We build and look after welding and machine-tending cells for small metalworking firms, and today we buy in every arm.
We want a six-axis industrial robot arm of our own, which our fitters can build and repair.

1. Load: 15 kg (150 N) on the wrist flange, its centre up to 80 mm from the middle of the flange face, anywhere in reach.
2. Reach: wrist centre at least 1.4 m from the base's turning axis. At 1.2 m out it must work from 0.7 to 1.8 m above the floor.
3. Travel: at least 270° at the base, and at least 100° each way at the wrist bend.
4. Speed: at least 100°/s at base, shoulder and elbow, and 180°/s at each wrist axis.
5. Return to a taught point within 0.2 mm, two shifts a day.
6. Floor: four M20 studs on a 500 mm square. An arm that has been lifted off must go back to the same place. At most 450 kg, for our 500 kg hoist.
7. Tool face to ISO 9409-1-50-4-M6.
8. Our control cabinet stands apart and gives 400 V three-phase, 6 kW. Its leads end in four 24-pole and one 48-pole heavy rectangular plugs.
9. Dry workshop with grinding dust, which must stay out of gears and bearings.
10. Safety to ISO 10218-1. The arm holds still when power fails, a trapped person can be freed without mains, and a runaway at full speed must not wreck it.
11. Any motor can be changed on site and its axis set to zero again. Grease in the large drives is renewed without dismantling.
12. 25 a year. A middle-priced product: cost matters, but not ahead of accuracy.
13. The maker is a general machine and fabrication shop with turning, milling, grinding, sheet work, welding and painting. Outside it uses foundries, forges, moulders, gear cutters, heat treaters and drive suppliers.

---

**Fifteen kilos at full stretch**

1. **Load cases.** The load hangs up to 80 mm ahead of the flange, and I put the flange 120 mm from the bend axis. The bend axis then holds 150 N × 0.20 m = 30 Nm, or about 32 Nm with the hand. At the elbow the load gives 150 × 1.025 = 154 Nm, and the forearm's weight brings that to roughly 280 Nm. The whole stretched arm puts about 700 Nm on the shoulder axis. The last two are estimates until the pieces are weighed.

2. **Link lengths.** The work band runs from 0.7 to 1.8 m, so the shoulder goes near its middle, at 1262 mm, and 200 mm ahead of the turning axis. The lower arm is 600 mm. The wrist centre lies 825 mm along the forearm and 115 mm above the elbow. With the elbow opened 60° from square, the wrist is 1407 mm from the shoulder, so it reaches 1607 mm from the turning axis.

**Keeping weight off the arm**

3. **Elbow drive in the turret.** A drive on the elbow itself is simpler. But motor and reducer weigh 24.6 kg and would add 24.6 × 9.81 × 0.6 = 145 Nm. One shoulder drive would then hold about 845 Nm, above the reducer's 784. So the elbow motor sits on the far cheek and works through a 200 mm crank and a rod as long as the arm. The two drives now share the 700 Nm.

4. **The rod at the ends of travel.** Equal cranks pass the torque on one to one at every angle, but the rod's lever shrinks. At 60° of fold the 1500 Nm peak gives 1500 / (0.2 × cos 60°) = 15 kN. The rod's 3204 bearings are rated for only about 12 kN at rest, so they must grow or the torque there be capped. The rod is milled 6061, the crank ductile iron, and the clevis C45 on four M12.

5. **Wrist motors behind the elbow.** Three 400 W motors in the wrist would move 5.25 kg about 1 m outward. That costs 52 Nm and twists their cables with every roll. Behind the elbow they drive three concentric shafts. The price is coupling: roll also turns bend and spin, bend also turns spin, and the controller must correct for both.

**What each axis has**

6. **Base, shoulder, elbow: one drive, three times.** A 6.4 Nm disc motor on a 153:1 cycloidal reducer gives 6.4 × 153 × 0.8 = 783 Nm, and 3000 / 153 rpm = 118°/s. Weight puts no torque on the base's axis. The stretched arm holds about 390 J at full speed, so its inertia is near 184 kg m², and 1500 Nm starts it at 8 rad/s² before rotor inertia.

7. **Roll.** A 25:1 gearhead and gears of 20 and 64 teeth give 80:1, 80 Nm and 225°/s, against 32 Nm with the hand bent square. These gears have no large reduction after them, so their teeth are cut for 0.02 mm of play, and a screw jacks the pinion into mesh.

8. **Bend and spin.** Mitre gears and 10 mm belts lead to strain-wave units at the wrist centre. Bend has 86:1, 47 Nm at its reducer and 208°/s. Spin has 53:1, 25 Nm and 337°/s, against 12 Nm for a load 80 mm off axis.

9. **Bearings.** The base reducer's own main bearings carry the turret, which saves a slewing ring but leaves no second support. Tapered rollers carry the elbow. A preloaded angular-contact pair and a roller bearing carry the roll tube.

**Stopping, holding, freeing**

10. **Stops.** Polyurethane buffers stand 3° past the ranges of base and shoulder, 2° past the bend's and 1° past the elbow's. Two 40 mm buffers share the base's 517 J: 390 from the stretched arm and 127 from the rotor of motor 1. If they give 20 mm, they press with 517 / 0.02 = 26 kN on average and about 52 kN at the end. A motor still driving adds up to 1500 × 0.02 / 0.183 = 164 J, which makes that 34 and 68 kN. Their block is screwed on, as a welded one would hold every cell to the same 300°; its four M12 bear over 200 kN in plain shear, but the tipping from buffers 25 mm above the plate is still to be added. Six more places, 45° apart, take further blocks that narrow the range. All lie under the slew plate, so they are chosen before it goes on. The crank has its own buffers, so the rod need not halt motor 3. The shoulder's and elbow's 50 mm buffers have no such sum yet, and need one before release. Without a stop, a runaway bend would drive the hand into the wrist housing at about 117°. Hand, load, shafts and rotor come to roughly 2.3 kg m², or 15 J at 208°/s. So a domed 25 mm buffer at each end meets the spin reducer's case, with 15 mm to give before the hand touches the housing. It takes 1.1 J per cm³, against 5.1 at the base. Roll and spin have no end stops; only the controller limits them.

11. **Brakes.** Each main brake holds 12 × 153 = 1836 Nm. Release buttons sit in wells and are dead until a key is turned. They run from the cabinet's 24 V or, without mains, from a 24 V battery that must be kept beside the arm and plugged into a service socket. A freed shoulder or elbow sinks, so the arm must be propped first; no plate in the model warns of this yet.

**Cables round a turning base**

12. Motor 1 fills the middle of the column, so cables can't rise there. Ten run in a link carrier on an 836 mm tray, which allows ±150°. The arm's harness lies behind its rear wall, with loops at shoulder and elbow.

**Making, at 25 a year**

- Pedestal and turret: S235 plate and DC01 sheet, laser-cut, folded or rolled, and welded. Welding pulls seats out of true, so foot and turret flange carry 2 mm of stock and are faced afterwards. Both shoulder seats are bored in one set-up.
- Lower arm, elbow housing, wrist housing, slew plate, motor adapters: A356 sand castings. Hollow shapes suit cores, and simple patterns suit 25 sets. They need 1° or more of draft and about 3 mm of stock. The crank is cast in iron.
- Rod, gear cover, clevis, tilt housing: milled.
- Forearm tube, shafts, pins, cartridges, roll and tool flanges: turned.
- Spur gears: 16MnCr5, hobbed, case-hardened and ground.
- Rear and wrist covers: 5052 sheet.
- Bought: motors, reducers, mitre gears, belts, bearings, seals, buffers, carrier, connectors.

**Assembly**

1. Weld, machine and paint pedestal and turret; fit the connector panel.
2. Screw the stop block on at its place. Fit reducer 1, slew plate and motor 1. Lower the turret on, tighten four M16 from above, then screw on the cable hood.
3. Put crank and rod into the lower arm, hold it between the cheeks and push both reducers in from outside. Fit the motors.
4. Build elbow housing, roll tube and shafts. Build the wrist on a bench, screw it on and tension the belts. Fit gear cover and wrist motors.
5. Hoist the forearm into the fork; fit the elbow pin and the rod's upper pin.
6. Lay the cables, grease, test the brakes, set the zeros with pins and close the covers.

For service, motor 1 leaves through a window in the column, motors 2 and 3 unbolt from outside, and the wrist motors lie under the rear cover. A motor takes its brake along, so the forearm must hang from the hoist before motor 2 or 3 is unbolted, and the load must come off the flange before a wrist motor is.

**Check against the brief**

1. Load: met by the drives. About 700 Nm is shared by two 780 Nm drives; bend holds 32 of 47 Nm. Whether the base reducer's bearings carry the overhung arm for years is to be worked out from their moment rating, then tested.
2. Reach: met, 1607 mm. Both heights at 1.2 m lie inside the travel: the band takes up to 75° of forward lean out of 115°, and 11° of fold out of 60°. The wrist can also reach the pedestal: see point 10.
3. Travel: met, 300° and ±100°.
4. Speed: met, 118°/s, and 208°/s at the slowest wrist axis.
5. Accuracy and duty: to be tested. Once jacked into mesh, the roll gears may keep up to 0.04 mm of play. That gives 0.04 / 64 × 200 = 0.12 mm at the load's centre with the hand bent, and the gearhead's 3 arcmin add about 0.05 mm. That leaves under 0.03 mm for five more axes, so their play and two-shift wear must be worked out too.
6. Floor: studs met, and two 12 mm dowel holes bring the arm back once pins stand in the floor; the model lacks these pins. Mass met: estimates run from 330 to 380 kg, so the first arm is weighed.
7. Tool face: met, with four M6 on a 50 mm circle and a 31.5 mm recess. Its dowel is pressed in, and a tool holder with a 10 mm bore comes screwed on.
8. Supply: plugs met; 6 kW to be tested. The motors add up to 7.2 kW, so the controller must not run all of them at full power together.
9. Dust: lip seals, O-rings and covers are in place; to be tested. The rear cover is louvred and the pedestal vented, so dust reaches the closed motors there.
10. Safety: brakes and release are provided, and base, shoulder, elbow and bend have buffers; the assessment and a full-speed stop are to be tested. The base's range can be narrowed in steps of 45°, but only while the slew plate is off. Runaway is missed in one corner: it could drive the wrist into the pedestal, so the shoulder's forward stop and the elbow's folding stops must move in until they bar that corner, yet leave the 75° of forward lean and 11° of fold that the work band needs. The crank's folding buffer sits on a seat cast into the lower arm, and a nearer seat would stand in the rod's way, so that casting has to be worked out anew. The model below still lacks this change, and can't be released for building until it has it.
11. Service: met. Paired 4 mm holes give each axis its zero, and grease flushes through each large reducer.
12. Volume: met with these processes. Price: not costed; suppliers' prices must be asked for first.
13. Shop: met. Castings, gear cutting and heat treatment go outside.

design.py (build123d, millimetres) builds the pieces and their assembly, and ends with product, the parts list, where each made piece names the folder of its shop programs. Its other words: bodies: what moves as one, the first standing still; joins: how the copies of a body hold; joints: a tree, each at 0 in the pose drawn; loops: pins that close a linkage; couples: gears, screws, belts and cables; cables: drawn only; order: each copy with the way it comes from, and how far; show: about six seconds of the product at work; stands: false if it is held, hung or bolted down; mounted: what a wall, door or bench holds; yearly: how many are made in a year; spec: the ratings, loads, sizes and flows of such a product; drives: what moves each axis; tools: tool points with their payload. Part 1 of 6:

FILE: design.py
"""15: a six-axis industrial robot arm for 15 kg, with a parallel rod to the elbow and three concentric wrist shafts."""

import functools
import math
from collections import namedtuple

from build123d import *


# ---------------------------------------------------------------- ways to state sizes

Hole = namedtuple("Hole", "kind places d depth pitch", defaults=(None,))  # kind: drill, blind drill, tap, tap through, pocket, bore (a fit, with a lead-in), ream, blind ream
Round = namedtuple("Round", "start outside inside grooves", defaults=((), ()))  # steps of (diameter, to z); grooves (root diameter, from z, to z)
Panel = namedtuple("Panel", "rim cutouts flanges", defaults=((), ()))  # a flat of sheet; cutouts are (x, y, d) or outlines
Flange = namedtuple("Flange", "start end angle radius panel")  # bent on to the left of start -> end; a positive angle folds up
Gear = namedtuple("Gear", "module teeth start end backlash", defaults=(0.1,))
Keyway = namedtuple("Keyway", "shaft_d key at")  # on the +x side, its middle at z = at
Gland = namedtuple("Gland", "place inside outside depth")  # the groove of an O-ring, in a flat face that looks along the place's normal
Lug = namedtuple("Lug", "height width length mitre heel")  # sawn bar, welded on: origin under its buffer, x out of its seat; its ends lean by mitre and heel

PITCH = {3: 0.5, 4: 0.7, 5: 0.8, 6: 1, 8: 1.25, 10: 1.5, 12: 1.75, 16: 2, 20: 2.5}
CLEAR = {3: 3.4, 4: 4.5, 5: 5.5, 6: 6.6, 8: 9, 10: 11, 12: 13.5, 16: 17.5, 20: 22}
HEAD = {3: 5.5, 4: 7, 5: 8.5, 6: 10, 8: 13, 10: 16, 12: 18, 16: 24}  # ISO 4762
WAYS = {"+X": (1, 0, 0), "-X": (-1, 0, 0), "+Y": (0, 1, 0), "-Y": (0, -1, 0), "+Z": (0, 0, 1), "-Z": (0, 0, -1)}
LEAD = 0.5  # lead-in chamfer of bores, spigots and shaft ends
EDGE_BREAK = 0.3  # taken off the cut edges of plate that a hand or a cable meets
SLIP = 0.04  # comes off a shaft or spigot that slides into its seat
GRIP, LIGHT_GRIP, NIP = 0.01, 0.005, 0.01  # under a bearing, under a thin one between steel seats, and off the bore round it; the ball bearings have C3 clearance
BITE, SHRINK = 0.03, 0.04  # the interference of a dowel, a pin or a bearing cup, and of what is shrunk in or on
WARM_NIP = 0.025  # off an aluminium bore round a preloaded bearing, so that it is still tight when 25 K warmer
BEDDING = 0.1  # room round an outer ring that finds its own place and is set there in retaining compound
DRAFT, STOCK, PRINT = 1.5, 3, 35  # of the sand castings: draft, machining stock, length of core prints
CENTRE = [(0, 0)]


def sin(degrees):
    return math.sin(math.radians(degrees))


def cos(degrees):
    return math.cos(math.radians(degrees))


def tan(degrees):
    return math.tan(math.radians(degrees))


def polar(r, angle, about=(0, 0)):
    return about[0] + r * cos(angle), about[1] + r * sin(angle)


def circle_of(count, d, first=0, about=(0, 0)):
    return [polar(d / 2, first + 360 * k / count, about) for k in range(count)]


def corners(x, y, about=(0, 0)):
    return [(about[0] + i * x, about[1] + j * y) for i, j in ((-1, -1), (1, -1), (1, 1), (-1, 1))]


def window(length, width, about=(0, 0), r=0):
    return [(x, y, r) for x, y in corners(length / 2, width / 2, about)]


def on(way, level, points=CENTRE):
    """Planes that face that way, at that level of the axis; the points are on the other two axes, in the order x, y, z."""
    k = "XYZ".index(way[1])
    return [Plane((*p[:k], level, *p[k:]), x_dir=(0, 1, 0) if k == 0 else (1, 0, 0), z_dir=WAYS[way]) for p in points]


def radial(r, angle, z, about=(0, 0)):
    return Plane((*polar(r, angle, about), z), x_dir=(0, 0, 1), z_dir=(cos(angle), sin(angle), 0))


def round_y(r, angle, y):
    """A plane that looks away from the y axis; the angle counts from x toward z."""
    return Plane((r * cos(angle), y, r * sin(angle)), x_dir=(0, 1, 0), z_dir=(cos(angle), 0, sin(angle)))


def meet(first, second):
    """Where two lines cross; a line is the angle of its outward normal and its distance from the origin."""
    (a, p), (b, q) = first, second
    return (p * sin(b) - q * sin(a)) / sin(b - a), (q * cos(a) - p * cos(b)) / sin(b - a)


def tooling(way, level, points, depth):
    return Hole("drill", on(way, level, points), CLEAR[6], depth)  # for the screws that hold a large piece on the machine's table


def sunk_tooling(way, face, stock, points, thickness):
    """Tooling holes in a face that is cut right over the screws' heads; the stock lies on that face."""
    level = face + stock * (1 if way[0] == "+" else -1)
    return [Hole("blind drill", on(way, level, points), 13, stock + 4.5), tooling(way, level, points, stock + thickness)]


def zero_mark(*places, depth=5):
    """Each axis has two such holes, which lie in one plane at its zero: pins in them master it after a motor or a belt is changed."""
    return Hole("blind ream", places, 4, depth)


def buffer_hole(buffer, *places):
    d, length = STUDS[buffer[0]]
    return Hole("tap", places, d, length + math.ceil(1.5 * PITCH[d]))


def grease_way(mouth, length):
    """A drilled way from a grease room to its plug."""
    return [Hole("tap", [mouth], PLUG_D, PLUG_LENGTH + 2 * PLUG_PITCH, PLUG_PITCH), Hole("blind drill", [mouth], GREASE_WAY_D, length)]


def inset(line, by):
    return line[0], line[1] - by


def flipped(panel):
    """The other hand of a sheet piece."""
    def over(points, width=0):
        return [(width - p[0], *p[1:]) for p in points]

    def turn(flat, width):
        cutouts = [over([c], width)[0] if isinstance(c, tuple) else over(c, width) for c in flat.cutouts]
        flanges = [Flange(*over([f.end, f.start], width), f.angle, f.radius, turn(f.panel, math.dist(f.start, f.end))) for f in flat.flanges]
        return Panel(over(flat.rim, width), cutouts, flanges)
    return turn(panel, 0)


# ---------------------------------------------------------------- axes and links

SHOULDER_X, SHOULDER_Z = -200, 1262
ARM_LENGTH, CRANK_LENGTH = 600, 200
ROLL_Z, FOREARM_LENGTH, FLANGE_REACH = 115, 825, 120  # roll axis above the elbow, elbow to wrist centre, wrist centre to flange
ARM_LEAN = 22
BASE_TURN = -51
TURRET_POSE = -BASE_TURN  # axis 1 from its zero, which is opposite the box
ELBOW_X, ELBOW_Z = polar(ARM_LENGTH, 90 + ARM_LEAN, (SHOULDER_X, SHOULDER_Z))
SWING, LEAN_BACK, LEAN_FORWARD, FOLD = 150, 45, 115, 60  # ranges: axis 1 from its zero, the lower arm from upright, the forearm from square to it
OVERRUN, FOLD_OVERRUN = 3, 1  # past the ends of these ranges a buffer is met

# ---------------------------------------------------------------- standard parts

KEY_3, KEY_4, KEY_8 = (3, 3, 10), (4, 4, 10), (8, 7, 22)  # DIN 6885 A: width, height, length
KEY_DEPTHS = {3: (1.8, 1.4), 4: (2.5, 1.8), 5: (3, 2.3), 6: (3.5, 2.8), 8: (4, 3.3)}  # in the shaft, in the hub
SET_SCREW, MOTOR_KEY = (4, 5), 5
B_6001, B_6905, B_7011, B_NU1013 = (12, 28, 8), (25, 42, 9), (55, 90, 18), (65, 100, 18)  # bore, outside, width
B_6200, B_6901, NU_RACE = (10, 30, 9), (12, 24, 6), 74.5
B_3204, B_32006, B_61814, B_61824 = (20, 47, 20.6), (30, 55, 17), (70, 90, 10), (120, 150, 16)
NEEDLE, THRUST_WASHER, ROLL_SEAL = (12, 16, 10), (12.2, 24, 1.5), (80, 100, 10)
CLIP_10, CLIP_12, CLIP_25, CLIP_47 = (9.6, 13.4, 1), (11.5, 15.5, 1), (23.9, 30, 1.2), (41, 49.5, 1.75)  # DIN 471 and 472 as fitted: inside, outside, thickness
CLIP_PLAY = 0.1
CONE_SMALL_D, CONE_LARGE_D, CAGE_ROOM = 35, 42, 4  # what bears on the two faces of a 32006's cone, and the room for its cage beyond the small one
SHIM = (30.1, CONE_SMALL_D, 0.5)  # picked under the clamp for a preload of 0.03
SWING_BUFFER, ARM_BUFFER, CRANK_BUFFER, BEND_BUFFER = (40, 40), (50, 30), (70, 30), (25, 32)  # across and high
STUDS = {25: (6, 10), 40: (8, 10), 50: (8, 10), 70: (10, 15)}  # of a buffer so far across: thread and length
FACE_ORING, FACE_GROOVE = (120, 3), (119.5, 127.5, 2.3)  # bore and cord; inside, outside and depth
HUB_ORING, HUB_GROOVE = (110, 2), (109.6, 115, 1.5)
P_CLIP, P_CLIP_T, P_CLIP_REACH = (20.4, 15), 2, 20  # DIN 3016: bore and width, thickness, and from the screw to the middle of the loop
P_CLIP_RISE = P_CLIP[0] / 2 + P_CLIP_T
PLUG_D, PLUG_PITCH, PLUG_LENGTH, GREASE_WAY_D = 8, 1, 8, 6  # DIN 906 taper plug, and the way behind it
CLINCH_NUT = (5.4, 0.9, 7.9, 2)  # M4: shank, its length, body, its height

# ---------------------------------------------------------------- main drive, for axes 1 to 3: z = 0 on the reducer's seat, +z toward the motor

MAIN_RATIO = 153
CASE_D, CASE_NOSE, CASE_BACK = 190, -16, 58  # cycloidal reducer, size 80
CASE_FLANGE_D, CASE_FLANGE_T = 222, 20
OUTPUT_D, OUTPUT_FACE, OUTPUT_BACK, OUTPUT_PILOT_D, OUTPUT_BOLT_SEAT = 160, -22, 62, 60, 50
CASE_SCREWS, OUTPUT_BOLTS = circle_of(8, 206, 22.5), circle_of(12, 96)
CASE_ORING, CASE_ORING_Z = (184, 3.5), 47
ADAPTER_D, ADAPTER_RING, ADAPTER_WALL, ADAPTER_FACE_T = 310, 49, 10, 12
ADAPTER_PAD, ADAPTER_TOP, ADAPTER_FLOOR = 117, 74, 65
ADAPTER_SCREWS, ADAPTER_SCREW_SEAT, ADAPTER_BOSS_D = circle_of(4, 284), 47, 26
MOTOR_PILOT_D, MOTOR_SHAFT_D, MOTOR_SHAFT = 110, 22, 45
MOTOR_FLANGE, MOTOR_FLANGE_T, MOTOR_SIDE, MOTOR_NOTCH = 108, 14, 196, 66
MOTOR_BACK, BRAKE_START, BRAKE_STEP, RESOLVER_START, MOTOR_END = 122, 138, 162, 200, 250
BRAKE_D, BRAKE_FIN_D, RESOLVER_D = 124, 96, 68
MOTOR_SCREWS, ROTOR = corners(80, 80), (110, 55, 80)  # the magnet disc: diameter, from z, to z
POWER_PLUG = Plane((-28, -124, 100), z_dir=(cos(-35), sin(-35), 0))
BRAKE_PLUG = Plane((*polar(56, -118), 178), z_dir=(cos(-108), sin(-108), 0))
RESOLVER_PLUG = Plane((*polar(30, -75), 222), z_dir=(cos(-68), sin(-68), 0))
POWER_PLUG_LENGTH, BRAKE_PLUG_LENGTH, RESOLVER_PLUG_LENGTH = 48, 66, 68
POWER_PLUG_D, BRAKE_PLUG_D, RESOLVER_PLUG_D, PLUG_NECK = 32, 24, 28, 0.3  # the neck is so much of a plug's length
INPUT_GEAR_D, INPUT_GEAR_WEB, INPUT_GEAR_LENGTH = 34, 6, 44
PILLOW_CORNER = 0.87  # of a square with bulging sides: where its corners lie, against the middle of a side
PAD_BULGE_R = ADAPTER_PAD * (PILLOW_CORNER ** 2 + (1 - PILLOW_CORNER) ** 2) / (2 * (1 - PILLOW_CORNER))
# Grease goes in behind the reducer, low down and between two screws, and comes out beyond its output, so it flushes the whole reducer
INLET_ANGLE, INLET_Z, INLET_LENGTH = -7, 60, 31
ADAPTER_INLET = Hole("tap through", [radial(PAD_BULGE_R, INLET_ANGLE, INLET_Z, (ADAPTER_PAD - PAD_BULGE_R, 0))], PLUG_D, INLET_LENGTH, PLUG_PITCH)
ADAPTER_MOUTH, ORING_LEAD = ADAPTER_RING - ADAPTER_FACE_T, (20, 4)  # the cone that takes in the reducer's O-ring: angle and length
ADAPTER_HOLES = [
    Hole("pocket", on("-Z", ADAPTER_MOUTH), CASE_D + 2 * SLIP, ADAPTER_FLOOR - ADAPTER_MOUTH),
    Hole("bore", on("+Z", ADAPTER_TOP), MOTOR_PILOT_D, ADAPTER_TOP - ADAPTER_FLOOR),
    Hole("pocket", on("+Z", ADAPTER_RING, ADAPTER_SCREWS), 19, ADAPTER_RING - ADAPTER_SCREW_SEAT),
    Hole("drill", on("+Z", ADAPTER_SCREW_SEAT, ADAPTER_SCREWS), CLEAR[10], ADAPTER_SCREW_SEAT),
    Hole("tap", on("+Z", ADAPTER_TOP, MOTOR_SCREWS), 10, 19),
]
ADAPTER_TOOLING = tooling("+Z", ADAPTER_TOP + STOCK, MOTOR_SCREWS, ADAPTER_TOP + STOCK - ADAPTER_MOUTH)
ADAPTER_GLAND = Gland(*on("+Z", ADAPTER_TOP), *FACE_GROOVE)


def drive_seat(way, face, thickness):
    """What a plate needs to take a main drive on the face that looks that way."""
    level = face - (1 if way[0] == "+" else -1)
    return [Hole("pocket", on(way, face), ADAPTER_D + 4, 1), Hole("bore", on(way, level), CASE_D + 2 * SLIP, thickness - 1),
            Hole("tap through", on(way, level, CASE_SCREWS), 8, thickness - 1),
            Hole("tap through", on(way, level, ADAPTER_SCREWS), 10, thickness - 1)]


# ---------------------------------------------------------------- pedestal: +x toward the connector box

WELD_STOCK = 2  # on the undersides of foot plate and turret flange, which are faced after welding
FOOT, FOOT_T, FOOT_CORNER, FOOT_OPENING = 620, 18, 50, 484
ANCHORS, ANCHOR_HEIGHT = corners(250, 250), 62  # floor face: four M20 on a square of 500
FOOT_DOWELS = [(200, 280), (-200, -280)]
FOOT_PLATE = Panel([(x * FOOT / 2 - i * x * FOOT_CORNER, y * FOOT / 2 - (1 - i) * y * FOOT_CORNER) for x, y in corners(1, 1)
                    for i in ((0, 1) if x == y else (1, 0))],
                   [(0, 0, FOOT_OPENING), *[(*p, CLEAR[20]) for p in ANCHORS]])
FOOT_HOLES = [Hole("ream", on("+Z", FOOT_T, FOOT_DOWELS), 12, FOOT_T)]
FOOT_TOOLING = sunk_tooling("-Z", 0, WELD_STOCK, circle_of(4, 570), FOOT_T)
COLUMN_D, COLUMN_T, COLUMN_TOP, COLUMN_SEAM = 500, 4, 490, 45
COLLAR_Z = 432  # the column's top is a collar, in which the top plate is welded and machined first; their girth seam lies under the tray
DUCT, DUCT_Z = (120, 80, 3), 300
SERVICE_WINDOW, SERVICE_T, SERVICE_LAP = (105, 70, 60, 400), 2, (5, 15)  # lets motor 1 out; its cover laps it by so many degrees and millimetres
SERVICE_COVER = (SERVICE_WINDOW[0], SERVICE_WINDOW[1] + 2 * SERVICE_LAP[0], SERVICE_WINDOW[2] - SERVICE_LAP[1], SERVICE_WINDOW[3] + SERVICE_LAP[1])
SERVICE_SCREWS = [(SERVICE_WINDOW[0] + s * (SERVICE_WINDOW[1] + SERVICE_LAP[0]) / 2, z) for s in (1, -1) for z in (70, 230, 390)]
SERVICE_PLACES = [radial(COLUMN_D / 2, *at) for at in SERVICE_SCREWS]
SERVICE_HOLES = Hole("tap through", SERVICE_PLACES, 4, COLUMN_T + 1)
COLUMN_WINDOWS = [(-90, 32, 100, 380), SERVICE_WINDOW, (0, 28.6, DUCT_Z - 40.1, DUCT_Z + 40.1), (169, 26, 367, 417)]  # middle and width in degrees, from z, to z
SOCKET_AT = radial(COLUMN_D / 2, -49, 375)
SOCKET_HOLE = Hole("tap through", [SOCKET_AT], 16, COLUMN_T + 1, 1.5)
TOP_D, TOP_T, TOP_Z = COLUMN_D - 2 * COLUMN_T, 20, 470  # let into the collar, to leave room for the stop
TOP_UNDER = TOP_Z - TOP_T
# A lug under the slew plate meets two buffers at once, which take the 390 J of the stretched arm at full speed and the 127 J of motor 1
STRIKER_R, STRIKER_W, STRIKER_Z, BUFFER_RADII, BUFFER_Z = 235, 40, TOP_Z + 4, (158, 208), TOP_Z + 25
STOP_ANGLE, STOP_X, STOP_W, STOP_H = 180 - SWING - OVERRUN, 191, 80, 45
STOP_FACE = (STOP_ANGLE + 90, -STRIKER_W / 2 - SWING_BUFFER[1])
STOP_OUTLINE = [(x, s * meet(STOP_FACE, (0, x))[1]) for s in (1, -1) for x in (STOP_X + s * STOP_W / 2, STOP_X - s * STOP_W / 2)]
STOP_BLOCK_HOLES = buffer_hole(SWING_BUFFER, *[Plane((x, s * y, BUFFER_Z), z_dir=(-sin(STOP_ANGLE), s * cos(STOP_ANGLE), 0))
                                               for s in (1, -1) for x, y in [meet(STOP_FACE, (STOP_ANGLE, r)) for r in BUFFER_RADII]])
# Four M12 hold the block; further blocks at the other places, 45 degrees apart, narrow the range
STOP_SCREWS, STOP_GRIP = [(x, s * y) for x, y in ((193, 16), (219, 14)) for s in (1, -1)], 31
STOP_SCREW_HOLES = [Hole("pocket", on("+Z", TOP_Z + STOP_H, STOP_SCREWS), 19, STOP_H - STOP_GRIP),
                    Hole("drill", on("+Z", TOP_Z + STOP_GRIP, STOP_SCREWS), CLEAR[12], STOP_GRIP)]
STOP_PLACES = [polar(math.hypot(x, y), math.degrees(math.atan2(y, x)) + 45 * k) for k in range(-3, 4) for x, y in STOP_SCREWS]
SWING_MARK_Z = TOP_Z + 11
COLUMN_MARK = Hole("ream", [radial(COLUMN_D / 2, 180, SWING_MARK_Z)], 4, COLUMN_T + 1)  # at zero a pin goes through it into the striker
VENTS, VENT_D = circle_of(8, 392, 22.5), 72  # let out the heat of motor 1
TOP_PLATE = Panel((0, 0, TOP_D), [(0, 0, CASE_D - 6), *[(*p, VENT_D) for p in VENTS]])
TOP_HOLES = [*drive_seat("-Z", TOP_UNDER, TOP_T), Hole("tap through", on("-Z", TOP_UNDER, STOP_PLACES), 12, TOP_T)]
TOP_TOOLING = tooling("+Z", TOP_Z, circle_of(4, 440, 45), TOP_T)
TRAY_D, TRAY_T, TRAY_Z = 836, 2, 488
RAIL_R, RAIL_D, RAIL_Z = 424, 10, 503
BRACKET_T, BRACKET_ANGLES = 6, [-90 + 60 * k for k in range(6)]
TRAY_BRACKET = Panel([(COLUMN_D / 2, TRAY_Z), (COLUMN_D / 2, TRAY_Z - 45), (RAIL_R + 7, TRAY_Z - 20, 10), (RAIL_R + 7, RAIL_Z - RAIL_D / 2),
                      (RAIL_R - 5, RAIL_Z - RAIL_D / 2), (RAIL_R - 5, TRAY_Z)])
HATCH_BAR, HATCH_X, HATCH_Z, HATCH_T = 16, 88, (FOOT_T, 430), 3
HATCH_Y = -math.sqrt((COLUMN_D / 2) ** 2 - (HATCH_X - HATCH_BAR / 2) ** 2) - HATCH_BAR
HATCH_SCREW_Z = (60, 400)
HATCH_SCREWS = [(x, z) for x in (-HATCH_X, HATCH_X) for z in HATCH_SCREW_Z]
HATCH_COVER = Panel(window(2 * HATCH_X + 24, HATCH_Z[1] - HATCH_Z[0] - 4, (0, sum(HATCH_Z) / 2 + 2), 4), [(*p, CLEAR[5]) for p in HATCH_SCREWS])
HATCH_BAR_HOLES = [Hole("tap through", on("-Y", -HATCH_BAR / 2, [(0, z) for z in HATCH_SCREW_Z]), 5, HATCH_BAR)]
DUCT_X = (236, 290)
BOX_W, BOX_H, BOX_DEPTH, BOX_T, BOX_LIP, BOX_Z = 500, 256, 142, 2, 20, 270
BOX_BEND = 2 * BOX_T
BOX_SCREWS = corners(BOX_W / 2 - 13, BOX_H / 2 - 12)
BOX_LIP_PANEL = Panel(window(BOX_H, BOX_LIP - BOX_BEND, (BOX_H / 2, (BOX_LIP - BOX_BEND) / 2)))
BOX_SIDE = Panel(window(BOX_H, BOX_DEPTH - 2 * BOX_BEND, (BOX_H / 2, BOX_DEPTH / 2 - BOX_BEND)), (),
                 [Flange((0, BOX_DEPTH - 2 * BOX_BEND), (BOX_H, BOX_DEPTH - 2 * BOX_BEND), 90, BOX_T, BOX_LIP_PANEL)])
EARTH_STUD, EARTH_STUD_LENGTH, EARTH_WASHER = (150, -60), 20, (6.4, 11, 0.7)
BOX_SHELL = Panel(window(BOX_W - 2 * BOX_BEND, BOX_H),
                  [window(DUCT[0] - 2 * DUCT[2], DUCT[1] - 2 * DUCT[2], (0, DUCT_Z - BOX_Z), 4), (*EARTH_STUD, CLEAR[6])],
                  [Flange((s * (BOX_W / 2 - BOX_BEND), s * BOX_H / 2), (s * (BOX_W / 2 - BOX_BEND), -s * BOX_H / 2), 90, BOX_T, BOX_SIDE)
                   for s in (1, -1)])
BOX_HOLES = [Hole("ream", on("+Z", BOX_DEPTH, BOX_SCREWS), CLINCH_NUT[0], BOX_T)]
BOX_END = Panel(window(BOX_W, BOX_DEPTH, r=BOX_BEND))
Plug = namedtuple("Plug", "flange hood height cutout screws")
PLUG_24B = Plug((43, 140), (43, 120), 95, (35, 112), (16, 65))  # heavy rectangular connectors, sizes 24 B and 48 B
PLUG_48B = Plug((90, 165), (88, 132), 125, (80, 120), (35, 74))
SMALL_PLUGS, LARGE_PLUG = [(-200 + 66 * k, 15) for k in range(4)], (180, 22)
PLUG_FLANGE_T, HOOD_SEAT, PANEL_T = 5, 28, 4
INSERT_TOP, INSERT_PLAY = HOOD_SEAT + 10, 0.3  # a hood seats on its housing's rim, and stays clear of the insert all round
PLUG_SCREWS = [p for at in SMALL_PLUGS for p in corners(*PLUG_24B.screws, at)] + corners(*PLUG_48B.screws, LARGE_PLUG)
# The brakes' release buttons, one for each axis, lie sunk in the wells of a guard and are dead until the key is turned
BUTTONS, KEY_SWITCH, GUARD_SCREWS = [(78 + 30 * i, y) for y in (12, -18) for i in (-1, 0, 1)], (78, 42), [(48, 42), (108, 42)]
GUARD_T, WELL_D = 10, 20
BUTTON_GUARD = Panel(window(100, 100, (78, 12), 8), [(*p, WELL_D) for p in (*BUTTONS, KEY_SWITCH)])
GUARD_HOLES = [Hole("drill", on("+Z", GUARD_T, GUARD_SCREWS), CLEAR[5], GUARD_T)]
BOARD, BOARD_T, BOARD_AT, STANDOFF = (120, 80), 1.6, (80, -82), 12
BOARD_SCREWS = corners(BOARD[0] / 2 - 5, BOARD[1] / 2 - 5)
BOARD_POSTS = [(BOARD_AT[0] + x, BOARD_AT[1] + y) for x, y in BOARD_SCREWS]
BOARD_PLUGS = {"J1": (-42, -28), "J2": (10, -28), "J3": (-24, 28), "J4": (26, 28), "J5": (-24, -28),
               "J6": (36, -28)}  # supply, drives' release lines, brakes, buttons, service socket, key switch
BOX_PANEL = Panel(window(BOX_W, BOX_H + 2 * BOX_T, r=4),
                  [*[window(*PLUG_24B.cutout, at, 2) for at in SMALL_PLUGS], window(*PLUG_48B.cutout, LARGE_PLUG, 2),
                   *[(*p, CLEAR[4]) for p in BOX_SCREWS]])
PANEL_HOLES = [Hole("tap through", on("+Z", PANEL_T, PLUG_SCREWS), 4, PANEL_T), Hole("ream", on("+Z", PANEL_T, BOARD_POSTS), 4.2, PANEL_T),
               Hole("tap through", on("+Z", PANEL_T, [*BUTTONS, KEY_SWITCH]), 12, PANEL_T, 1),
               Hole("tap through", on("+Z", PANEL_T, GUARD_SCREWS), 5, PANEL_T)]

# ---------------------------------------------------------------- turret

SLEW_D, SLEW_TOP, SLEW_UNDER = 580, 545, 523
SLEW_HUB_D, SLEW_CONE_D, SLEW_DISH, SLEW_DISH_Z = 176, 270, (130, 220), 503  # the reducer's own main bearings carry the turret
SLEW_OUTPUT = TOP_UNDER + 1 - OUTPUT_FACE
SLEW_BOSS_D, SLEW_BOSS_Z = 38, 503  # give the turret's screws 2.5 diameters of thread
RIB_CLOCK = -95
TURRET_SCREWS = circle_of(4, 530, RIB_CLOCK)
RIB_ANGLES = [RIB_CLOCK + 22.5 * k for k in range(16) if k % 4]
TURRET_PILOT_D, TURRET_FLANGE_T = 440, 10
TURRET_DOWEL = [polar(265, RIB_CLOCK + 191)]
SLEW_VENT = Hole("tap through", on("+Z", SLEW_DISH_Z), PLUG_D, SLEW_DISH_Z - SLEW_OUTPUT, PLUG_PITCH)  # the outlet for the grease of axis 1
SLEW_HOLES = [
    Hole("bore", on("-Z", SLEW_OUTPUT - 2), OUTPUT_D, 2),
    Hole("tap", on("-Z", SLEW_OUTPUT, OUTPUT_BOLTS), 10, 21), SLEW_VENT,
    Hole("tap through", on("+Z", SLEW_TOP, TURRET_SCREWS), 16, SLEW_TOP - SLEW_BOSS_Z),
    Hole("ream", on("+Z", SLEW_TOP, TURRET_DOWEL), 10 - BITE, SLEW_TOP - SLEW_UNDER),
    zero_mark(radial(STRIKER_R + 1, 180, SWING_MARK_Z), depth=10),
]
SLEW_GLAND = Gland(*on("-Z", SLEW_OUTPUT), *FACE_GROOVE)
SLEW_SPIGOT = (TURRET_PILOT_D - 6 * SLIP, TURRET_PILOT_D - 20, 3)  # outside, inside, height
SLEW_TOOLING_AT = circle_of(4, 340, 45)
SLEW_TOOLING = tooling("+Z", SLEW_TOP, SLEW_TOOLING_AT, SLEW_TOP - SLEW_UNDER)
TURRET_FLANGE = Panel((0, 0, SLEW_D), [(0, 0, TURRET_PILOT_D - 6), *[(*p, CLEAR[16]) for p in TURRET_SCREWS]])
TURRET_FLANGE_HOLES = [Hole("bore", on("-Z", 0), TURRET_PILOT_D, TURRET_FLANGE_T), Hole("ream", on("-Z", 0, TURRET_DOWEL), 10.03, TURRET_FLANGE_T)]
RING_TOOLING_AT = circle_of(4, 456, 45)  # through flange and deck
TURRET_FLANGE_TOOLING = sunk_tooling("-Z", 0, WELD_STOCK, RING_TOOLING_AT, TURRET_FLANGE_T)
NECK_D, NECK_T, NECK_Z, NECK_H, RIB_T = 480, 4, SLEW_TOP + TURRET_FLANGE_T, 102, 8
RIB = Panel([(NECK_D / 2, 8), (NECK_D / 2 + 8, 0), (284, 0), (278, NECK_H), (NECK_D / 2 + 8, NECK_H), (NECK_D / 2, NECK_H - 8)])
DECK_T = 8
DECK_Z = NECK_Z + NECK_H + DECK_T
TURRET_EARTH, DECK_CLIP = (-163, -5), (60, -20)
DECK = Panel((0, 0, SLEW_D),
             [window(190, 96, (-50, 0), 40), window(110, 96, (130, 0), 40),
              *[[(x, s * y, 25) for x, y in ((-135, 95), (175, 95), (128, 190), (-90, 190))] for s in (1, -1)],
              *[(*p, HEAD[16] + 2) for p in TURRET_SCREWS], (*TURRET_EARTH, CLEAR[6])])
DECK_HOLES = [Hole("tap through", on("+Z", DECK_T, [(DECK_CLIP[0], DECK_CLIP[1] + P_CLIP_REACH)]), 5, DECK_T), tooling("+Z", DECK_T, RING_TOOLING_AT, DECK_T)]
# The cheeks, and what is welded to them, have their origin on the shoulder axis.
CHEEK_Y, CHEEK_T, CHEEK_R = 62, 15, 160
FRONT_LINE, SLOPE_LINE, BACK_LINE, DECK_LINE = (197, CHEEK_R), (35, CHEEK_R), (0, 478), (270, SHOULDER_Z - DECK_Z)
LID_LINE, LID_SLOPE_LINE = (90, -178), (SLOPE_LINE[0] + 90, -166)
CHEEK_FRAME = 40
WINDOW_LINES = [inset(FRONT_LINE, CHEEK_FRAME), inset(DECK_LINE, 35), inset(BACK_LINE, CHEEK_FRAME), inset(SLOPE_LINE, CHEEK_FRAME),
                inset(LID_LINE, 35)]
CHEEK_WINDOW = [(*meet(a, b), r) for a, b, r in zip(WINDOW_LINES, WINDOW_LINES[1:] + WINDOW_LINES[:1], (30, 30, 60, 40, 30))]
CHEEK_RIM = [meet(FRONT_LINE, DECK_LINE), meet(DECK_LINE, BACK_LINE), meet(BACK_LINE, SLOPE_LINE), (*meet(SLOPE_LINE, (116, CHEEK_R)), CHEEK_R),
             (*meet((116, CHEEK_R), FRONT_LINE), CHEEK_R)]
CHEEK = Panel(CHEEK_RIM, [(0, 0, CASE_D - 6), CHEEK_WINDOW])
CHEEK_HOLES = drive_seat("+Z", CHEEK_T, CHEEK_T)
LIFTING_AT = (175, -45)  # M12, for a swivel ring on each cheek; the robot is lifted with its arm leaned back
HOOD_SCREW_Z, CHEEK_BLANK_Z = (757, 705), -111
CHEEK_TOOLING = sunk_tooling("+Z", CHEEK_T - 1, 1, circle_of(4, 256, 45), CHEEK_T - 1)  # under the motor adapter
SEAT_Y = CHEEK_Y + CHEEK_T - 1
SHELL_Y, SHELL_T, SHELL_FRONT, SHELL_BACK = 210, 3, 64, 55  # outer face, sheet, angles of the facets
SHELL_DEPTH = SHELL_Y - SHELL_T - CHEEK_Y - CHEEK_T
GROMMET_AT, GROMMET = (98, -182), (30, 44, 50)  # bore, hole, lips: the plugs pass the hole, and the grommet is slit
SHELL_HOLE, FACET_HOLE = (66, -257, 8), (16, 102, 12)


def facet_size(angle):
    """A facet's height, and how far its inner edge reaches sideways on the cheek."""
    height = (SHELL_DEPTH - SHELL_T * (1 - cos(angle))) / sin(angle)
    return height, SHELL_T * sin(angle) + height * cos(angle)


def facet(before, line, after, angle, mitred, cutouts=()):
    """A facet of the side shell along line, trimmed to the lines before and after it; mitred is the one that it meets a facet on."""
    height, reach = facet_size(angle)
    start, end = Vector(meet(line, after)), Vector(meet(before, line))
    way, relief = (end - start).normalized(), 2
    grow = [reach * tan(abs(turn) / 2) - 0.3 if other is mitred else min(-w / tan(turn) for w in (reach, reach + SHELL_T * sin(angle)))
            for other, turn in ((after, (after[0] - line[0]) % 360), (before, (line[0] - before[0]) % 360))]
    length = (end - start).length - 2 * relief
    rim = [(0, 0), (length, 0), (length + relief + grow[1], height), (-relief - grow[0], height)]
    return Flange(tuple(start + way * relief)[:2], tuple(end - way * relief)[:2], -angle, SHELL_T, Panel(rim, cutouts))


FACE_FRONT, FACE_SLOPE, FACE_BACK = inset(FRONT_LINE, 76), inset(SLOPE_LINE, 101), inset(BACK_LINE, 101)
FACE_LINES = [DECK_LINE, FACE_BACK, FACE_SLOPE, LID_SLOPE_LINE, LID_LINE, FACE_FRONT]
SIDE_SHELL = Panel([meet(a, b) for a, b in zip(FACE_LINES, FACE_LINES[1:] + FACE_LINES[:1])], [(*GROMMET_AT, GROMMET[1]), SHELL_HOLE],
                   [facet(DECK_LINE, FACE_BACK, FACE_SLOPE, SHELL_BACK, FACE_SLOPE),
                    facet(FACE_BACK, FACE_SLOPE, LID_SLOPE_LINE, SHELL_BACK, FACE_BACK, [FACET_HOLE]),
                    facet(LID_LINE, FACE_FRONT, DECK_LINE, SHELL_FRONT, None)])
LID_W, LID_RISE = SHELL_DEPTH + SHELL_T, SLOPE_LINE[0]
LID_TANGENT = 2 * SHELL_T * tan(LID_RISE / 2)
LID_BEND_X = meet(LID_SLOPE_LINE, LID_LINE)[0] - LID_TANGENT
LID_UP = math.dist(meet(LID_SLOPE_LINE, LID_LINE), meet(FACE_SLOPE, LID_SLOPE_LINE)) - LID_TANGENT + 2
LID_FRONT_X = meet(LID_LINE, FACE_FRONT)[0] - 2
SHELL_LID = Panel([(LID_FRONT_X, -LID_W), (LID_BEND_X, -LID_W), (LID_BEND_X, 0),
                   (LID_FRONT_X + facet_size(SHELL_FRONT)[1] / cos(FRONT_LINE[0]), 0)], (),
                  [Flange((LID_BEND_X, 0), (LID_BEND_X, -LID_W), LID_RISE, SHELL_T,
                          Panel([(0, 0), (LID_W, 0), (LID_W, LID_UP), (0, LID_UP + facet_size(SHELL_BACK)[1])]))])
WEB_T, FRONT_PLATE_T, FRONT_PLATE_H, BACK_PLATE_H, WEB_INSET = 3, 6, 415, 275, 3
FRONT_PLATE = Panel(window(2 * CHEEK_Y, FRONT_PLATE_H, (0, FRONT_PLATE_H / 2)), [window(104, 54, (0, 50), 12)])
BACK_PLATE_X = 240  # stands inside the rear turret screw, which a driver then reaches from above
BACK_KNEE = round(meet((0, BACK_PLATE_X - SHOULDER_X), inset(SLOPE_LINE, WEB_INSET + WEB_T))[1]) + DECK_LINE[1] - 1
HAND_HOLE, HAND_HOLE_Z, HAND_COVER_T = (84, 150), 120, 2  # for laying the harness
HAND_SCREWS = corners(HAND_HOLE[0] / 2 + 8, HAND_HOLE[1] / 2, (0, HAND_HOLE_Z))
HAND_COVER = Panel(window(HAND_HOLE[0] + 30, HAND_HOLE[1] + 24, (0, HAND_HOLE_Z), 6), [(*p, CLEAR[4]) for p in HAND_SCREWS])
BACK_PLATE = Panel(window(2 * CHEEK_Y, BACK_KNEE, (0, BACK_KNEE / 2)), [window(*HAND_HOLE, (0, HAND_HOLE_Z), 20)],
                   [Flange((-CHEEK_Y, BACK_KNEE), (CHEEK_Y, BACK_KNEE), -SLOPE_LINE[0], WEB_T,
                           Panel(window(2 * CHEEK_Y, BACK_PLATE_H, (0 + CHEEK_Y, BACK_PLATE_H / 2))))])
BACK_PLATE_HOLES = [Hole("tap through", on("+Z", WEB_T, HAND_SCREWS), 4, WEB_T)]
STOP_LUG, BACK_STOP = Lug(50, 50, 55, 11, 0), Lug(75, 50, 70, -13, 45)  # the back stop, on the far cheek
GUSSET_T = 6  # stands on the near cheek's front edge, above the hood
GUSSET = Panel([meet(FRONT_LINE, (90, 860 - SHOULDER_Z)), meet(FRONT_LINE, (90, 960 - SHOULDER_Z)), (*meet(inset(FRONT_LINE, -32), (90, 912 - SHOULDER_Z)), 6)])
HOOD_T, HOOD_Z, HOOD_SLOPE, HOOD_ROOF, HOOD_FRONT, HOOD_BACK = 2, 850, 14, 112, (170, 96), (270, 104)  # walls: width, height
HOOD_BACK_BEND = 90 + HOOD_SLOPE - (FRONT_LINE[0] - 180)
HOOD_EDGE = (HOOD_ROOF, (HOOD_BACK[0] - HOOD_FRONT[0]) / 2, 0)  # along the roof's far side
HOOD_SIDE_W, HOOD_SIDE_H = round(math.hypot(*HOOD_EDGE)) - 1, 94
HOOD_SIDE = Panel([(0, 0), (HOOD_SIDE_W, 0), (HOOD_SIDE_W, HOOD_SIDE_H), (-HOOD_SIDE_H * tan(HOOD_SLOPE), HOOD_SIDE_H)])
HOOD_EAR_Y, HOOD_EAR_W, HOOD_EAR_END = CHEEK_Y + CHEEK_T / 2, 32, 160  # the hood is screwed on once the turret's front screw is tight
HOOD_BEND_Z = HOOD_Z - SHOULDER_Z - 2 * HOOD_T  # the middle of the rear bend
HOOD_BEND_X = meet(inset(FRONT_LINE, -2 * HOOD_T), (90, HOOD_BEND_Z))[0]
HOOD_AT = polar(HOOD_T, 90 + HOOD_SLOPE, (SHOULDER_X + HOOD_BEND_X, SHOULDER_Z + HOOD_BEND_Z))
HOOD_INSIDE_X = SHOULDER_X + HOOD_BEND_X - HOOD_ROOF * cos(HOOD_SLOPE) - HOOD_T
HOOD_SCREWS = [meet(FRONT_LINE, (90, z - SHOULDER_Z)) for z in HOOD_SCREW_Z]
HOOD_SCREW_DROPS = [math.dist(p, polar(-2 * HOOD_T, FRONT_LINE[0], (HOOD_BEND_X, HOOD_BEND_Z))) for p in HOOD_SCREWS]
HOOD_EARS = [(HOOD_BACK[0] / 2 + s * HOOD_EAR_Y + u * HOOD_EAR_W / 2, v, 4) for s in (1, -1)
             for u, v in ((1, HOOD_BACK[1]), (1, HOOD_EAR_END), (-1, HOOD_EAR_END), (-1, HOOD_BACK[1]))]
HOOD = Panel([(-HOOD_ROOF, -HOOD_FRONT[0] / 2), (0, -HOOD_BACK[0] / 2), (0, HOOD_BACK[0] / 2), (-HOOD_ROOF, HOOD_FRONT[0] / 2)], (),
             [Flange((-HOOD_ROOF, -HOOD_FRONT[0] / 2), (-HOOD_ROOF, HOOD_FRONT[0] / 2), HOOD_SLOPE - 90, HOOD_T,
                     Panel(window(*HOOD_FRONT, (HOOD_FRONT[0] / 2, HOOD_FRONT[1] / 2)))),
              Flange((0, HOOD_BACK[0] / 2), (0, -HOOD_BACK[0] / 2), -HOOD_BACK_BEND, HOOD_T,
                     Panel([(0, 0), (HOOD_BACK[0], 0), HOOD_BACK, *HOOD_EARS, (0, HOOD_BACK[1])],
                           [(HOOD_BACK[0] / 2 + s * HOOD_EAR_Y, drop, CLEAR[6]) for s in (1, -1) for drop in HOOD_SCREW_DROPS]))])

# ---------------------------------------------------------------- cable carrier: pivots as (angle, outer radius, z), from the tray to the hood

LINK_H, LINK_W, STRAP_W, STRAP_H, PIVOT = 48, 46, 92, 20, (22, 6)
# The upper run's straps pass 12 outside the cheeks' rear corners; it draws in only where it meets the hood.
LOWER_Z, UPPER_Z, LOWER_R, UPPER_R, HEAD_R = TRAY_Z + TRAY_T + LINK_H / 2, 766, 405, 395, 345
CARRIER = [*[(-221 + 11.4 * k, LOWER_R, LOWER_Z) for k in range(15)], (-50, LOWER_R, 562), (-45, 400, 645), (-54, UPPER_R, 724),
           *[(-67 - 12 * k, r, UPPER_Z) for k, r in enumerate([UPPER_R] * 7 + [385, 365, HEAD_R])]]
CARRIER_CLAMPS = (0, len(CARRIER) - 3)  # the links that hold the cables' ends
CARRIER_SLEEVES, CARRIER_CAPS, CARRIER_BOLT = (9, 23), 24, 25  # the links with a wide strap; so many pivots have caps; this one bolts the end bracket on
END_BOLT = (8, 10)
CABLE_LEVEL = LINK_H / 2 + STRAP_H / 2 - 2
CABLE_ROWS = [(9.5, 12), (25.5, 6), (19, 6), (33.5, 9), (43, 9), (52.5, 9), (59.5, 4), (68, 12), (77.5, 6), (84, 6)]  # from the outer face, and across
CARRIER_SPLIT = 600
CARRIER_FOOT_SCREWS = [polar(LOWER_R - 25, CARRIER[0][0] + a) for a in (3, 8.5)]
CARRIER_HEAD_SCREWS = [polar(r - 25, CARRIER[-1][0] + a) for r, a in ((HEAD_R + 2, 1.5), (HEAD_R + 9, 6))]
TRAY_WINDOW = [(*polar(r, a), 10) for r, a in ((296, 160), (408, 161), (408, 181), (296, 182))]
TRAY_DRAINS = circle_of(3, 2 * (LOWER_R - 25))  # in the carrier's track; screws through them hold the tray on the machine's table
TRAY = Panel((0, 0, TRAY_D), [(0, 0, COLUMN_D + 0.4), TRAY_WINDOW, *[(*p, CLEAR[6]) for p in TRAY_DRAINS],
                              *[(*polar(LOWER_R - 25, CARRIER[0][0] + a - BASE_TURN), CLEAR[6]) for a in (3, 8.5)]])
SHELF_T, SHELF_Z, SHELF_Y = 6, UPPER_Z + LINK_H / 2, (-84, -15)
SHELF_BACK_X = SHOULDER_X + meet(inset(FRONT_LINE, -HOOD_T), (90, SHELF_Z + SHELF_T - SHOULDER_Z))[0]
SHELF = Panel([(HOOD_INSIDE_X, SHELF_Y[0]), (SHELF_BACK_X, SHELF_Y[0] - 45), (SHELF_BACK_X, SHELF_Y[1]), (HOOD_INSIDE_X, SHELF_Y[1])])
SHELF_HOLES = [Hole("tap through", on("-Z", 0, CARRIER_HEAD_SCREWS), 6, SHELF_T)]

# ---------------------------------------------------------------- lower arm: origin on the shoulder axis, z toward the elbow, x toward the rod

ARM_Y, ARM_WALL, ARM_HUB_R, ARM_TOP_R, ARM_EDGE = 56, 8, 150, 49, 4
ARM_RIM = [(-99, 0), (99, 0), (99, 243, 60), (45, 440, 80), (45, ARM_LENGTH), (-ARM_TOP_R, ARM_LENGTH), (-99, 345, 120)]
# A rear wall and a slanting top wall close the arm to a box; the harness lies in the channel behind it
ARM_FRONT_END, ARM_BACK_X, ARM_BACK, ARM_PRINT_D = 430, 23, (186, 550), 36
ARM_TOP_WALL = [(-81, 438), (ARM_BACK_X, ARM_BACK[1])]  # its upper face
ARM_BOSS_D, ARM_BOSS_Y, FORK_Y = 176, 33, 39
ARM_PAD_AT, ARM_PAD_D = (-22, 203), 40
ARM_TAB = window(20, 44, (43, 487), 3)
FOLD_STOP, FOLD_BUFFER_AT = FOLD + FOLD_OVERRUN, (-190, 22)  # this buffer hangs under the elbow housing, and lands on the lug of the arm's front
ARM_LUG_FACE = (90 + FOLD_STOP, ARM_LENGTH * cos(FOLD_STOP) + FOLD_BUFFER_AT[1] - ARM_BUFFER[1])
ARM_LUG = [(ARM_RIM[0][0], 387, 4), (-70, 387), (-70, 440), meet(ARM_LUG_FACE, (0, -77)), (*meet(ARM_LUG_FACE, (0, ARM_RIM[0][0])), 4)]
ARM_STRIKE_Z, ROD_BUFFER_Z, ARM_RIB = 210, 405, (18, 60)  # the walls are thickened where a buffer bears: thickness, length
ARM_CLIPS, ARM_CLIP_Y = (345, 465), -35
STOP_PIN_D, STOP_PIN_HEAD_D, STOP_PIN_Y = 25, 32, ARM_Y + 2  # meets the back stop
ARM_STOP_PIN = Round(-STOP_PIN_Y, [(STOP_PIN_D + SHRINK, STOP_PIN_Y), (STOP_PIN_HEAD_D, CHEEK_Y + BACK_STOP.width)])
STOP_PIN_BOSS = (44, 38)  # inside each wall: across, and its face
# Each lug stands where its buffer meets the arm, just past the end of the range.
BACK_STOP_WAY = SLOPE_LINE[0] + 90 - BACK_STOP.mitre
BACK_STOP_GAP = BACK_STOP_WAY + LEAN_BACK + OVERRUN
STOP_LUG_AT = meet((LEAN_FORWARD + OVERRUN, ARM_RIM[0][0] - ARM_BUFFER[1]), inset(FRONT_LINE, WEB_INSET + ARM_BUFFER[0] / 2 - STOP_LUG.height))
BACK_STOP_AT = meet((BACK_STOP_WAY, ARM_PAD_AT[0] * cos(BACK_STOP_GAP) + ARM_PAD_AT[1] * sin(BACK_STOP_GAP) - STOP_PIN_HEAD_D / 2 - ARM_BUFFER[1]),
                    inset(SLOPE_LINE, ARM_BUFFER[0] / 2 - BACK_STOP.height))
ARM_SLIT, ARM_SLIT_Y = (140, 170), 12
ARM_OUTPUT_Y = SEAT_Y + OUTPUT_FACE
HUB_BEARING_Y = ARM_OUTPUT_Y - 2
CAP_Y, CAP_D, CAP_T, CAP_PILOT_D, CAP_SCREWS = 54.5, 80, 8, 50, circle_of(4, 66, 45)  # the pin's plain head hides the screws
GUIDE_ANGLE, GUIDE_T = 15, 2
GUIDE_SCREWS = [polar(r, GUIDE_ANGLE) for r in (112, 134)]
ELBOW = [(0, ARM_LENGTH)]
ARM_HOLES = [
    Hole("bore", on("-Y", -ARM_Y), OUTPUT_D, ARM_Y - ARM_OUTPUT_Y),
    Hole("tap through", on("-Y", -ARM_OUTPUT_Y, OUTPUT_BOLTS), 10, ARM_OUTPUT_Y - ARM_BOSS_Y),  # the bolts are set in sealant
    Hole("tap through", on("-Y", -ARM_Y, GUIDE_SCREWS), 4, ARM_WALL),
    Hole("pocket", on("+Y", ARM_Y), OUTPUT_D + 6, ARM_Y - HUB_BEARING_Y),
    Hole("bore", on("+Y", HUB_BEARING_Y), B_61824[1] + BEDDING, HUB_BEARING_Y - ARM_BOSS_Y),  # no shoulder: the two reducers place arm and crank
    *[hole for way, s in (("-Y", -1), ("+Y", 1)) for hole in (
        Hole("pocket", on(way, s * ARM_Y, ELBOW), CAP_D + 2, ARM_Y - CAP_Y),
        Hole("bore", on(way, s * CAP_Y, ELBOW), CAP_PILOT_D, CAP_Y - FORK_Y),
        Hole("tap through", on(way, s * CAP_Y, [(x, ARM_LENGTH + z) for x, z in CAP_SCREWS]), 5, CAP_Y - FORK_Y))],
]
ARM_JIG_HOLES = [
    Hole("ream", on("+Y", STOP_PIN_Y, [ARM_PAD_AT]), STOP_PIN_D, 2 * STOP_PIN_Y),
    buffer_hole(ARM_BUFFER, *on("+X", ARM_BACK_X, [(0, ROD_BUFFER_Z)])),
    Hole("tap through", on("+X", ARM_BACK_X, [(ARM_CLIP_Y + P_CLIP_REACH, z) for z in ARM_CLIPS]), 5, ARM_WALL),
    zero_mark(*on("+Y", ARM_Y, [(0, CHEEK_R + 8)]), *on("+X", ARM_TOP_R + 1, [(46, ARM_LENGTH)])),
]
ARM_GLAND = Gland(*on("-Y", -ARM_OUTPUT_Y), *FACE_GROOVE)
# The grease of axis 2 leaves through the arm's boss, between two bolts, toward the arm's open back
ARM_OUTLET_ANGLE, ARM_OUTLET_Y, ARM_OUTLET_R = 45, 40, 24

ARM_OUTLET = [*grease_way(round_y(ARM_BOSS_D / 2 + 0.5, ARM_OUTLET_ANGLE, -ARM_OUTLET_Y), ARM_BOSS_D / 2 - ARM_OUTLET_R + 2),
              Hole("blind drill", on("-Y", -ARM_OUTPUT_Y, [polar(ARM_OUTLET_R, ARM_OUTLET_ANGLE)]), GREASE_WAY_D, ARM_OUTPUT_Y - ARM_OUTLET_Y + 2)]
ARM_TOOLING = tooling("+Y", ARM_Y, [(-110, 30), (110, -30), (38, 487)], 2 * ARM_Y)
GUIDE_R, GUIDE_EDGE, GUIDE_SLOT, GUIDE_SLOT_AT = (165, 232), -14, (46, 12), (31, 11)
GUIDE_WAY_RIM = window(*GUIDE_SLOT, GUIDE_SLOT_AT, 5.5)
GUIDE_GAP = [(GUIDE_SLOT_AT[0] + s * 5, y) for s in (1, -1) for y in (20, GUIDE_WAY_RIM[2][1])[::s]]  # the cables are laid in through it
CABLE_GUIDE = Panel([(102, GUIDE_EDGE, 4), (GUIDE_R[1], GUIDE_EDGE), (GUIDE_R[1], GUIDE_EDGE + 12), (150, 10), (102, 10, 4)],
                    [(math.hypot(*p), 0, CLEAR[4]) for p in GUIDE_SCREWS],
                    [Flange((GUIDE_R[1], GUIDE_EDGE), (GUIDE_R[0], GUIDE_EDGE), -90, GUIDE_T,
                            Panel([(0, 0), (67, 0), (67, 20, 4), *GUIDE_GAP[:2], *GUIDE_WAY_RIM[2::-1], GUIDE_WAY_RIM[3], *GUIDE_GAP[2:],
                                   (0, 20, 4)]))])
LINK_Y, ROD_SLOT_Y, CRANK_HUB_R, CRANK_EYE_R, ROD_PIN_D = 30, 17, 62, 30, 25
CRANK_EYE, CRANK_GATE_X, CRANK_WAIST_D = [(CRANK_LENGTH, 0)], -61.5, 112
PIN_HEAD, PIN_HEAD_T, BUSH_COLLAR_D = window(30, 30, r=8), 3, 32  # the square head lies in a pocket, so the pin can't turn
PIN_POCKET = window(30.3, 30.3, CRANK_EYE[0], 8)
# Pin and bush are pressed into the fork's ears, and the pin into bearing and bush; the bush's collar stays off its floor, so the nut clamps the ring.
COLLAR_SEAT = LINK_Y - PIN_HEAD_T - 0.3
PIN_EYE = [Hole("pocket", on("+Y", LINK_Y, CRANK_EYE), BUSH_COLLAR_D + 0.5, LINK_Y - COLLAR_SEAT),
           Hole("bore", on("+Y", COLLAR_SEAT, CRANK_EYE), ROD_PIN_D, LINK_Y + COLLAR_SEAT)]
CRANK_HOLES = [Hole("bore", on("+Y", LINK_Y), OUTPUT_PILOT_D, 6), Hole("tap", on("+Y", LINK_Y, OUTPUT_BOLTS), 10, 27), *PIN_EYE]
# The grease of axis 3 runs on through the hub into the crank, whose bore a web shuts, and leaves through its waist
CRANK_WEB_T, CRANK_BORE_D, CRANK_OUTLET_ANGLE = 8, OUTPUT_PILOT_D - 2 * STOCK - 2, -15
CRANK_OUTLET = grease_way(round_y(CRANK_WAIST_D / 2, CRANK_OUTLET_ANGLE, 0), (CRANK_WAIST_D - CRANK_BORE_D) / 2 + 2)
CRANK_GLAND, HUB_GLAND = Gland(*on("+Y", LINK_Y), *HUB_GROOVE), Gland(*on("+Z", ARM_OUTPUT_Y), *HUB_GROOVE)
# At each end of its travel the crank's flank meets a buffer on a seat in the arm, which halts motor 3 (127 J) without the rod
CRANK_FLANK = FOLD_STOP + math.degrees(math.acos((CRANK_HUB_R - CRANK_EYE_R) / CRANK_LENGTH))  # the way that the flank then looks
CRANK_SEAT, CRANK_SEAT_T, CRANK_SEAT_L, CRANK_LEVER = CRANK_HUB_R + 1 + CRANK_BUFFER[1], 26, 80, 125


def by_seat(side, behind, along, r=0):
    """A corner by the upper (1) or lower (-1) seat of a crank buffer: so far behind its face, and from its middle away from the shoulder."""
    x, z = meet((CRANK_FLANK, CRANK_SEAT + behind), (CRANK_FLANK - 90, CRANK_LEVER + along))
    return x, side * z, r


CRANK_SEATS = [[by_seat(s, behind, k * CRANK_SEAT_L / 2, 3) for behind, k in ((0, -1), (0, 1), (CRANK_SEAT_T, 1), (CRANK_SEAT_T, -1))] for s in (1, -1)]
ARM_LOBE = [by_seat(-1, CRANK_SEAT_T, -60), by_seat(-1, CRANK_SEAT_T, 43, 16), by_seat(-1, -8, 43, 20), by_seat(-1, -63, 10)]  # carries the lower seat
CRANK_SEAT_HOLES = buffer_hole(CRANK_BUFFER, *[Plane((x, 0, z), x_dir=(0, 1, 0), z_dir=(-cos(CRANK_FLANK), 0, -s * sin(CRANK_FLANK)))
                                               for s in (1, -1) for x, z, _ in [by_seat(s, 0, 0)]])
CRANK_HUB = Round(LINK_Y - 4, [(OUTPUT_PILOT_D - SLIP, LINK_Y), (B_61824[0] + GRIP, HUB_BEARING_Y), (B_61824[0] + 8, ARM_OUTPUT_Y),
                               (OUTPUT_PILOT_D - SLIP, ARM_OUTPUT_Y + 3)], [(46, ARM_OUTPUT_Y + 3)])
CRANK_HUB_HOLES = [Hole("drill", on("+Z", ARM_OUTPUT_Y, OUTPUT_BOLTS), CLEAR[10], ARM_OUTPUT_Y - LINK_Y)]
ROD_Y, ROD_HALF, ROD_EYE_R, ROD_FLARE, ROD_EDGE = 15, 33, 40, 11, 2
ROD_RELIEF = 8  # keeps the rod off the crank's waist while a buffer gives
ROD_RIM = [(-ROD_HALF, -ROD_HALF, ROD_HALF), (ROD_HALF, -ROD_HALF, ROD_HALF), (ROD_HALF, ARM_LENGTH + ROD_HALF + 3, ROD_HALF),
           (-ROD_HALF - ROD_FLARE, ARM_LENGTH + ROD_HALF + 3, ROD_EYE_R),
           (-ROD_HALF - ROD_FLARE, ARM_LENGTH - 45, 60), (-ROD_HALF, ARM_LENGTH - 85, 100),
           (-ROD_HALF, 270, 100), (ROD_RELIEF - ROD_HALF, 230, 100), (ROD_RELIEF - ROD_HALF, 80, 100), (-ROD_HALF, 40, 100)]
ROD_EYES = [(0, 0), (0, ARM_LENGTH)]
ROD_HOLES = [Hole("bore", on("+Y", ROD_Y, ROD_EYES), B_3204[1] - WARM_NIP, ROD_Y + B_3204[2] / 2),  # the two fits take up the bearing's clearance
             Hole("pocket", on("+Y", -B_3204[2] / 2, ROD_EYES), 40, ROD_Y - B_3204[2] / 2)]
ROD_GROOVE = (CLIP_47[1], B_3204[2] / 2, B_3204[2] / 2 + CLIP_47[2] + CLIP_PLAY)
ROD_PIN_THREAD = (12, 1.5, LINK_Y - 6, LINK_Y + 16)
ROD_PIN = Round(-LINK_Y, [(38, PIN_HEAD_T - LINK_Y), (ROD_PIN_D + BITE, -B_3204[2] / 2), (B_3204[0] + GRIP, ROD_PIN_THREAD[2]),
                          (ROD_PIN_THREAD[0], ROD_PIN_THREAD[3])])
ROD_BUSH = Round(B_3204[2] / 2, [(ROD_PIN_D + BITE, LINK_Y - PIN_HEAD_T), (BUSH_COLLAR_D, LINK_Y)], [(B_3204[0], LINK_Y - 5), (13, LINK_Y)])
# The elbow's bearings stand back to back in the forearm's lug. Pin and end plate clamp both caps, the cones, the spacer and the shim into one
#   stack, so the preload doesn't pass through the fork
LUG_Y, LUG_BORE, CAP_TOP, END_PLATE_T = 36, 47, CAP_Y + CAP_T, 6
CUP_Y = LUG_Y - B_32006[2]
ELBOW_PIN = Round(-CAP_TOP - 3, [(CAP_D, -CAP_TOP), (B_32006[0] - SLIP / 2, CAP_TOP - 1)])
END_PLATE_SCREWS = circle_of(3, 17)
ELBOW_PIN_HOLES = [Hole("tap", on("+Z", CAP_TOP - 1, END_PLATE_SCREWS), 6, 15)]
END_PLATE = Panel((0, 0, CAP_PILOT_D), [(*p, CLEAR[6]) for p in END_PLATE_SCREWS])
SPACER_D, SPACER_END = 42, CUP_Y - SHIM[2]  # a nose at each end keeps it off the bearings' cages
ELBOW_SPACER = Round(-CUP_Y, [(CONE_SMALL_D, CAGE_ROOM - CUP_Y), (SPACER_D, SPACER_END - CAGE_ROOM), (CONE_SMALL_D, SPACER_END)], [(SHIM[0], SPACER_END)])
ELBOW_CAP = Round(LUG_Y - CAP_Y, [(CONE_LARGE_D, LUG_Y + 2 - CAP_Y), (CAP_PILOT_D - SLIP / 2, 0), (CAP_D, CAP_T)], [(B_32006[0], CAP_T)])
CAP_SEAT = CAP_T - 5.2
CAP_HOLES = [Hole("pocket", on("+Z", CAP_T, CAP_SCREWS), 9.5, CAP_T - CAP_SEAT), Hole("drill", on("+Z", CAP_SEAT, CAP_SCREWS), CLEAR[5], CAP_SEAT)]

# ---------------------------------------------------------------- forearm: origin on the elbow axis, x toward the rear

AXIS = [(0, ROLL_Z)]
HOUSING_FRONT, HOUSING_BACK, HOUSING_WALL, HOUSING_Y = -218, 104, 8, 98
FRONT_WALL = [(-HOUSING_Y + 2, 40, 8), (0, 22, 90), (HOUSING_Y - 2, 40, 8), (HOUSING_Y - 2, 241, 6), (0, 243.5), (-HOUSING_Y + 2, 241, 6)]
BARREL = [(90, HOUSING_FRONT + 5), (90, -196), (83, -190), (83, -105), (61, -58), (61, 38), (68, 52), (68, 64)]  # radius, x
BARREL_ROOM = [(66, -200), (74, -190), (74, -108), (53, -62), (53, 8), (41, 20)]
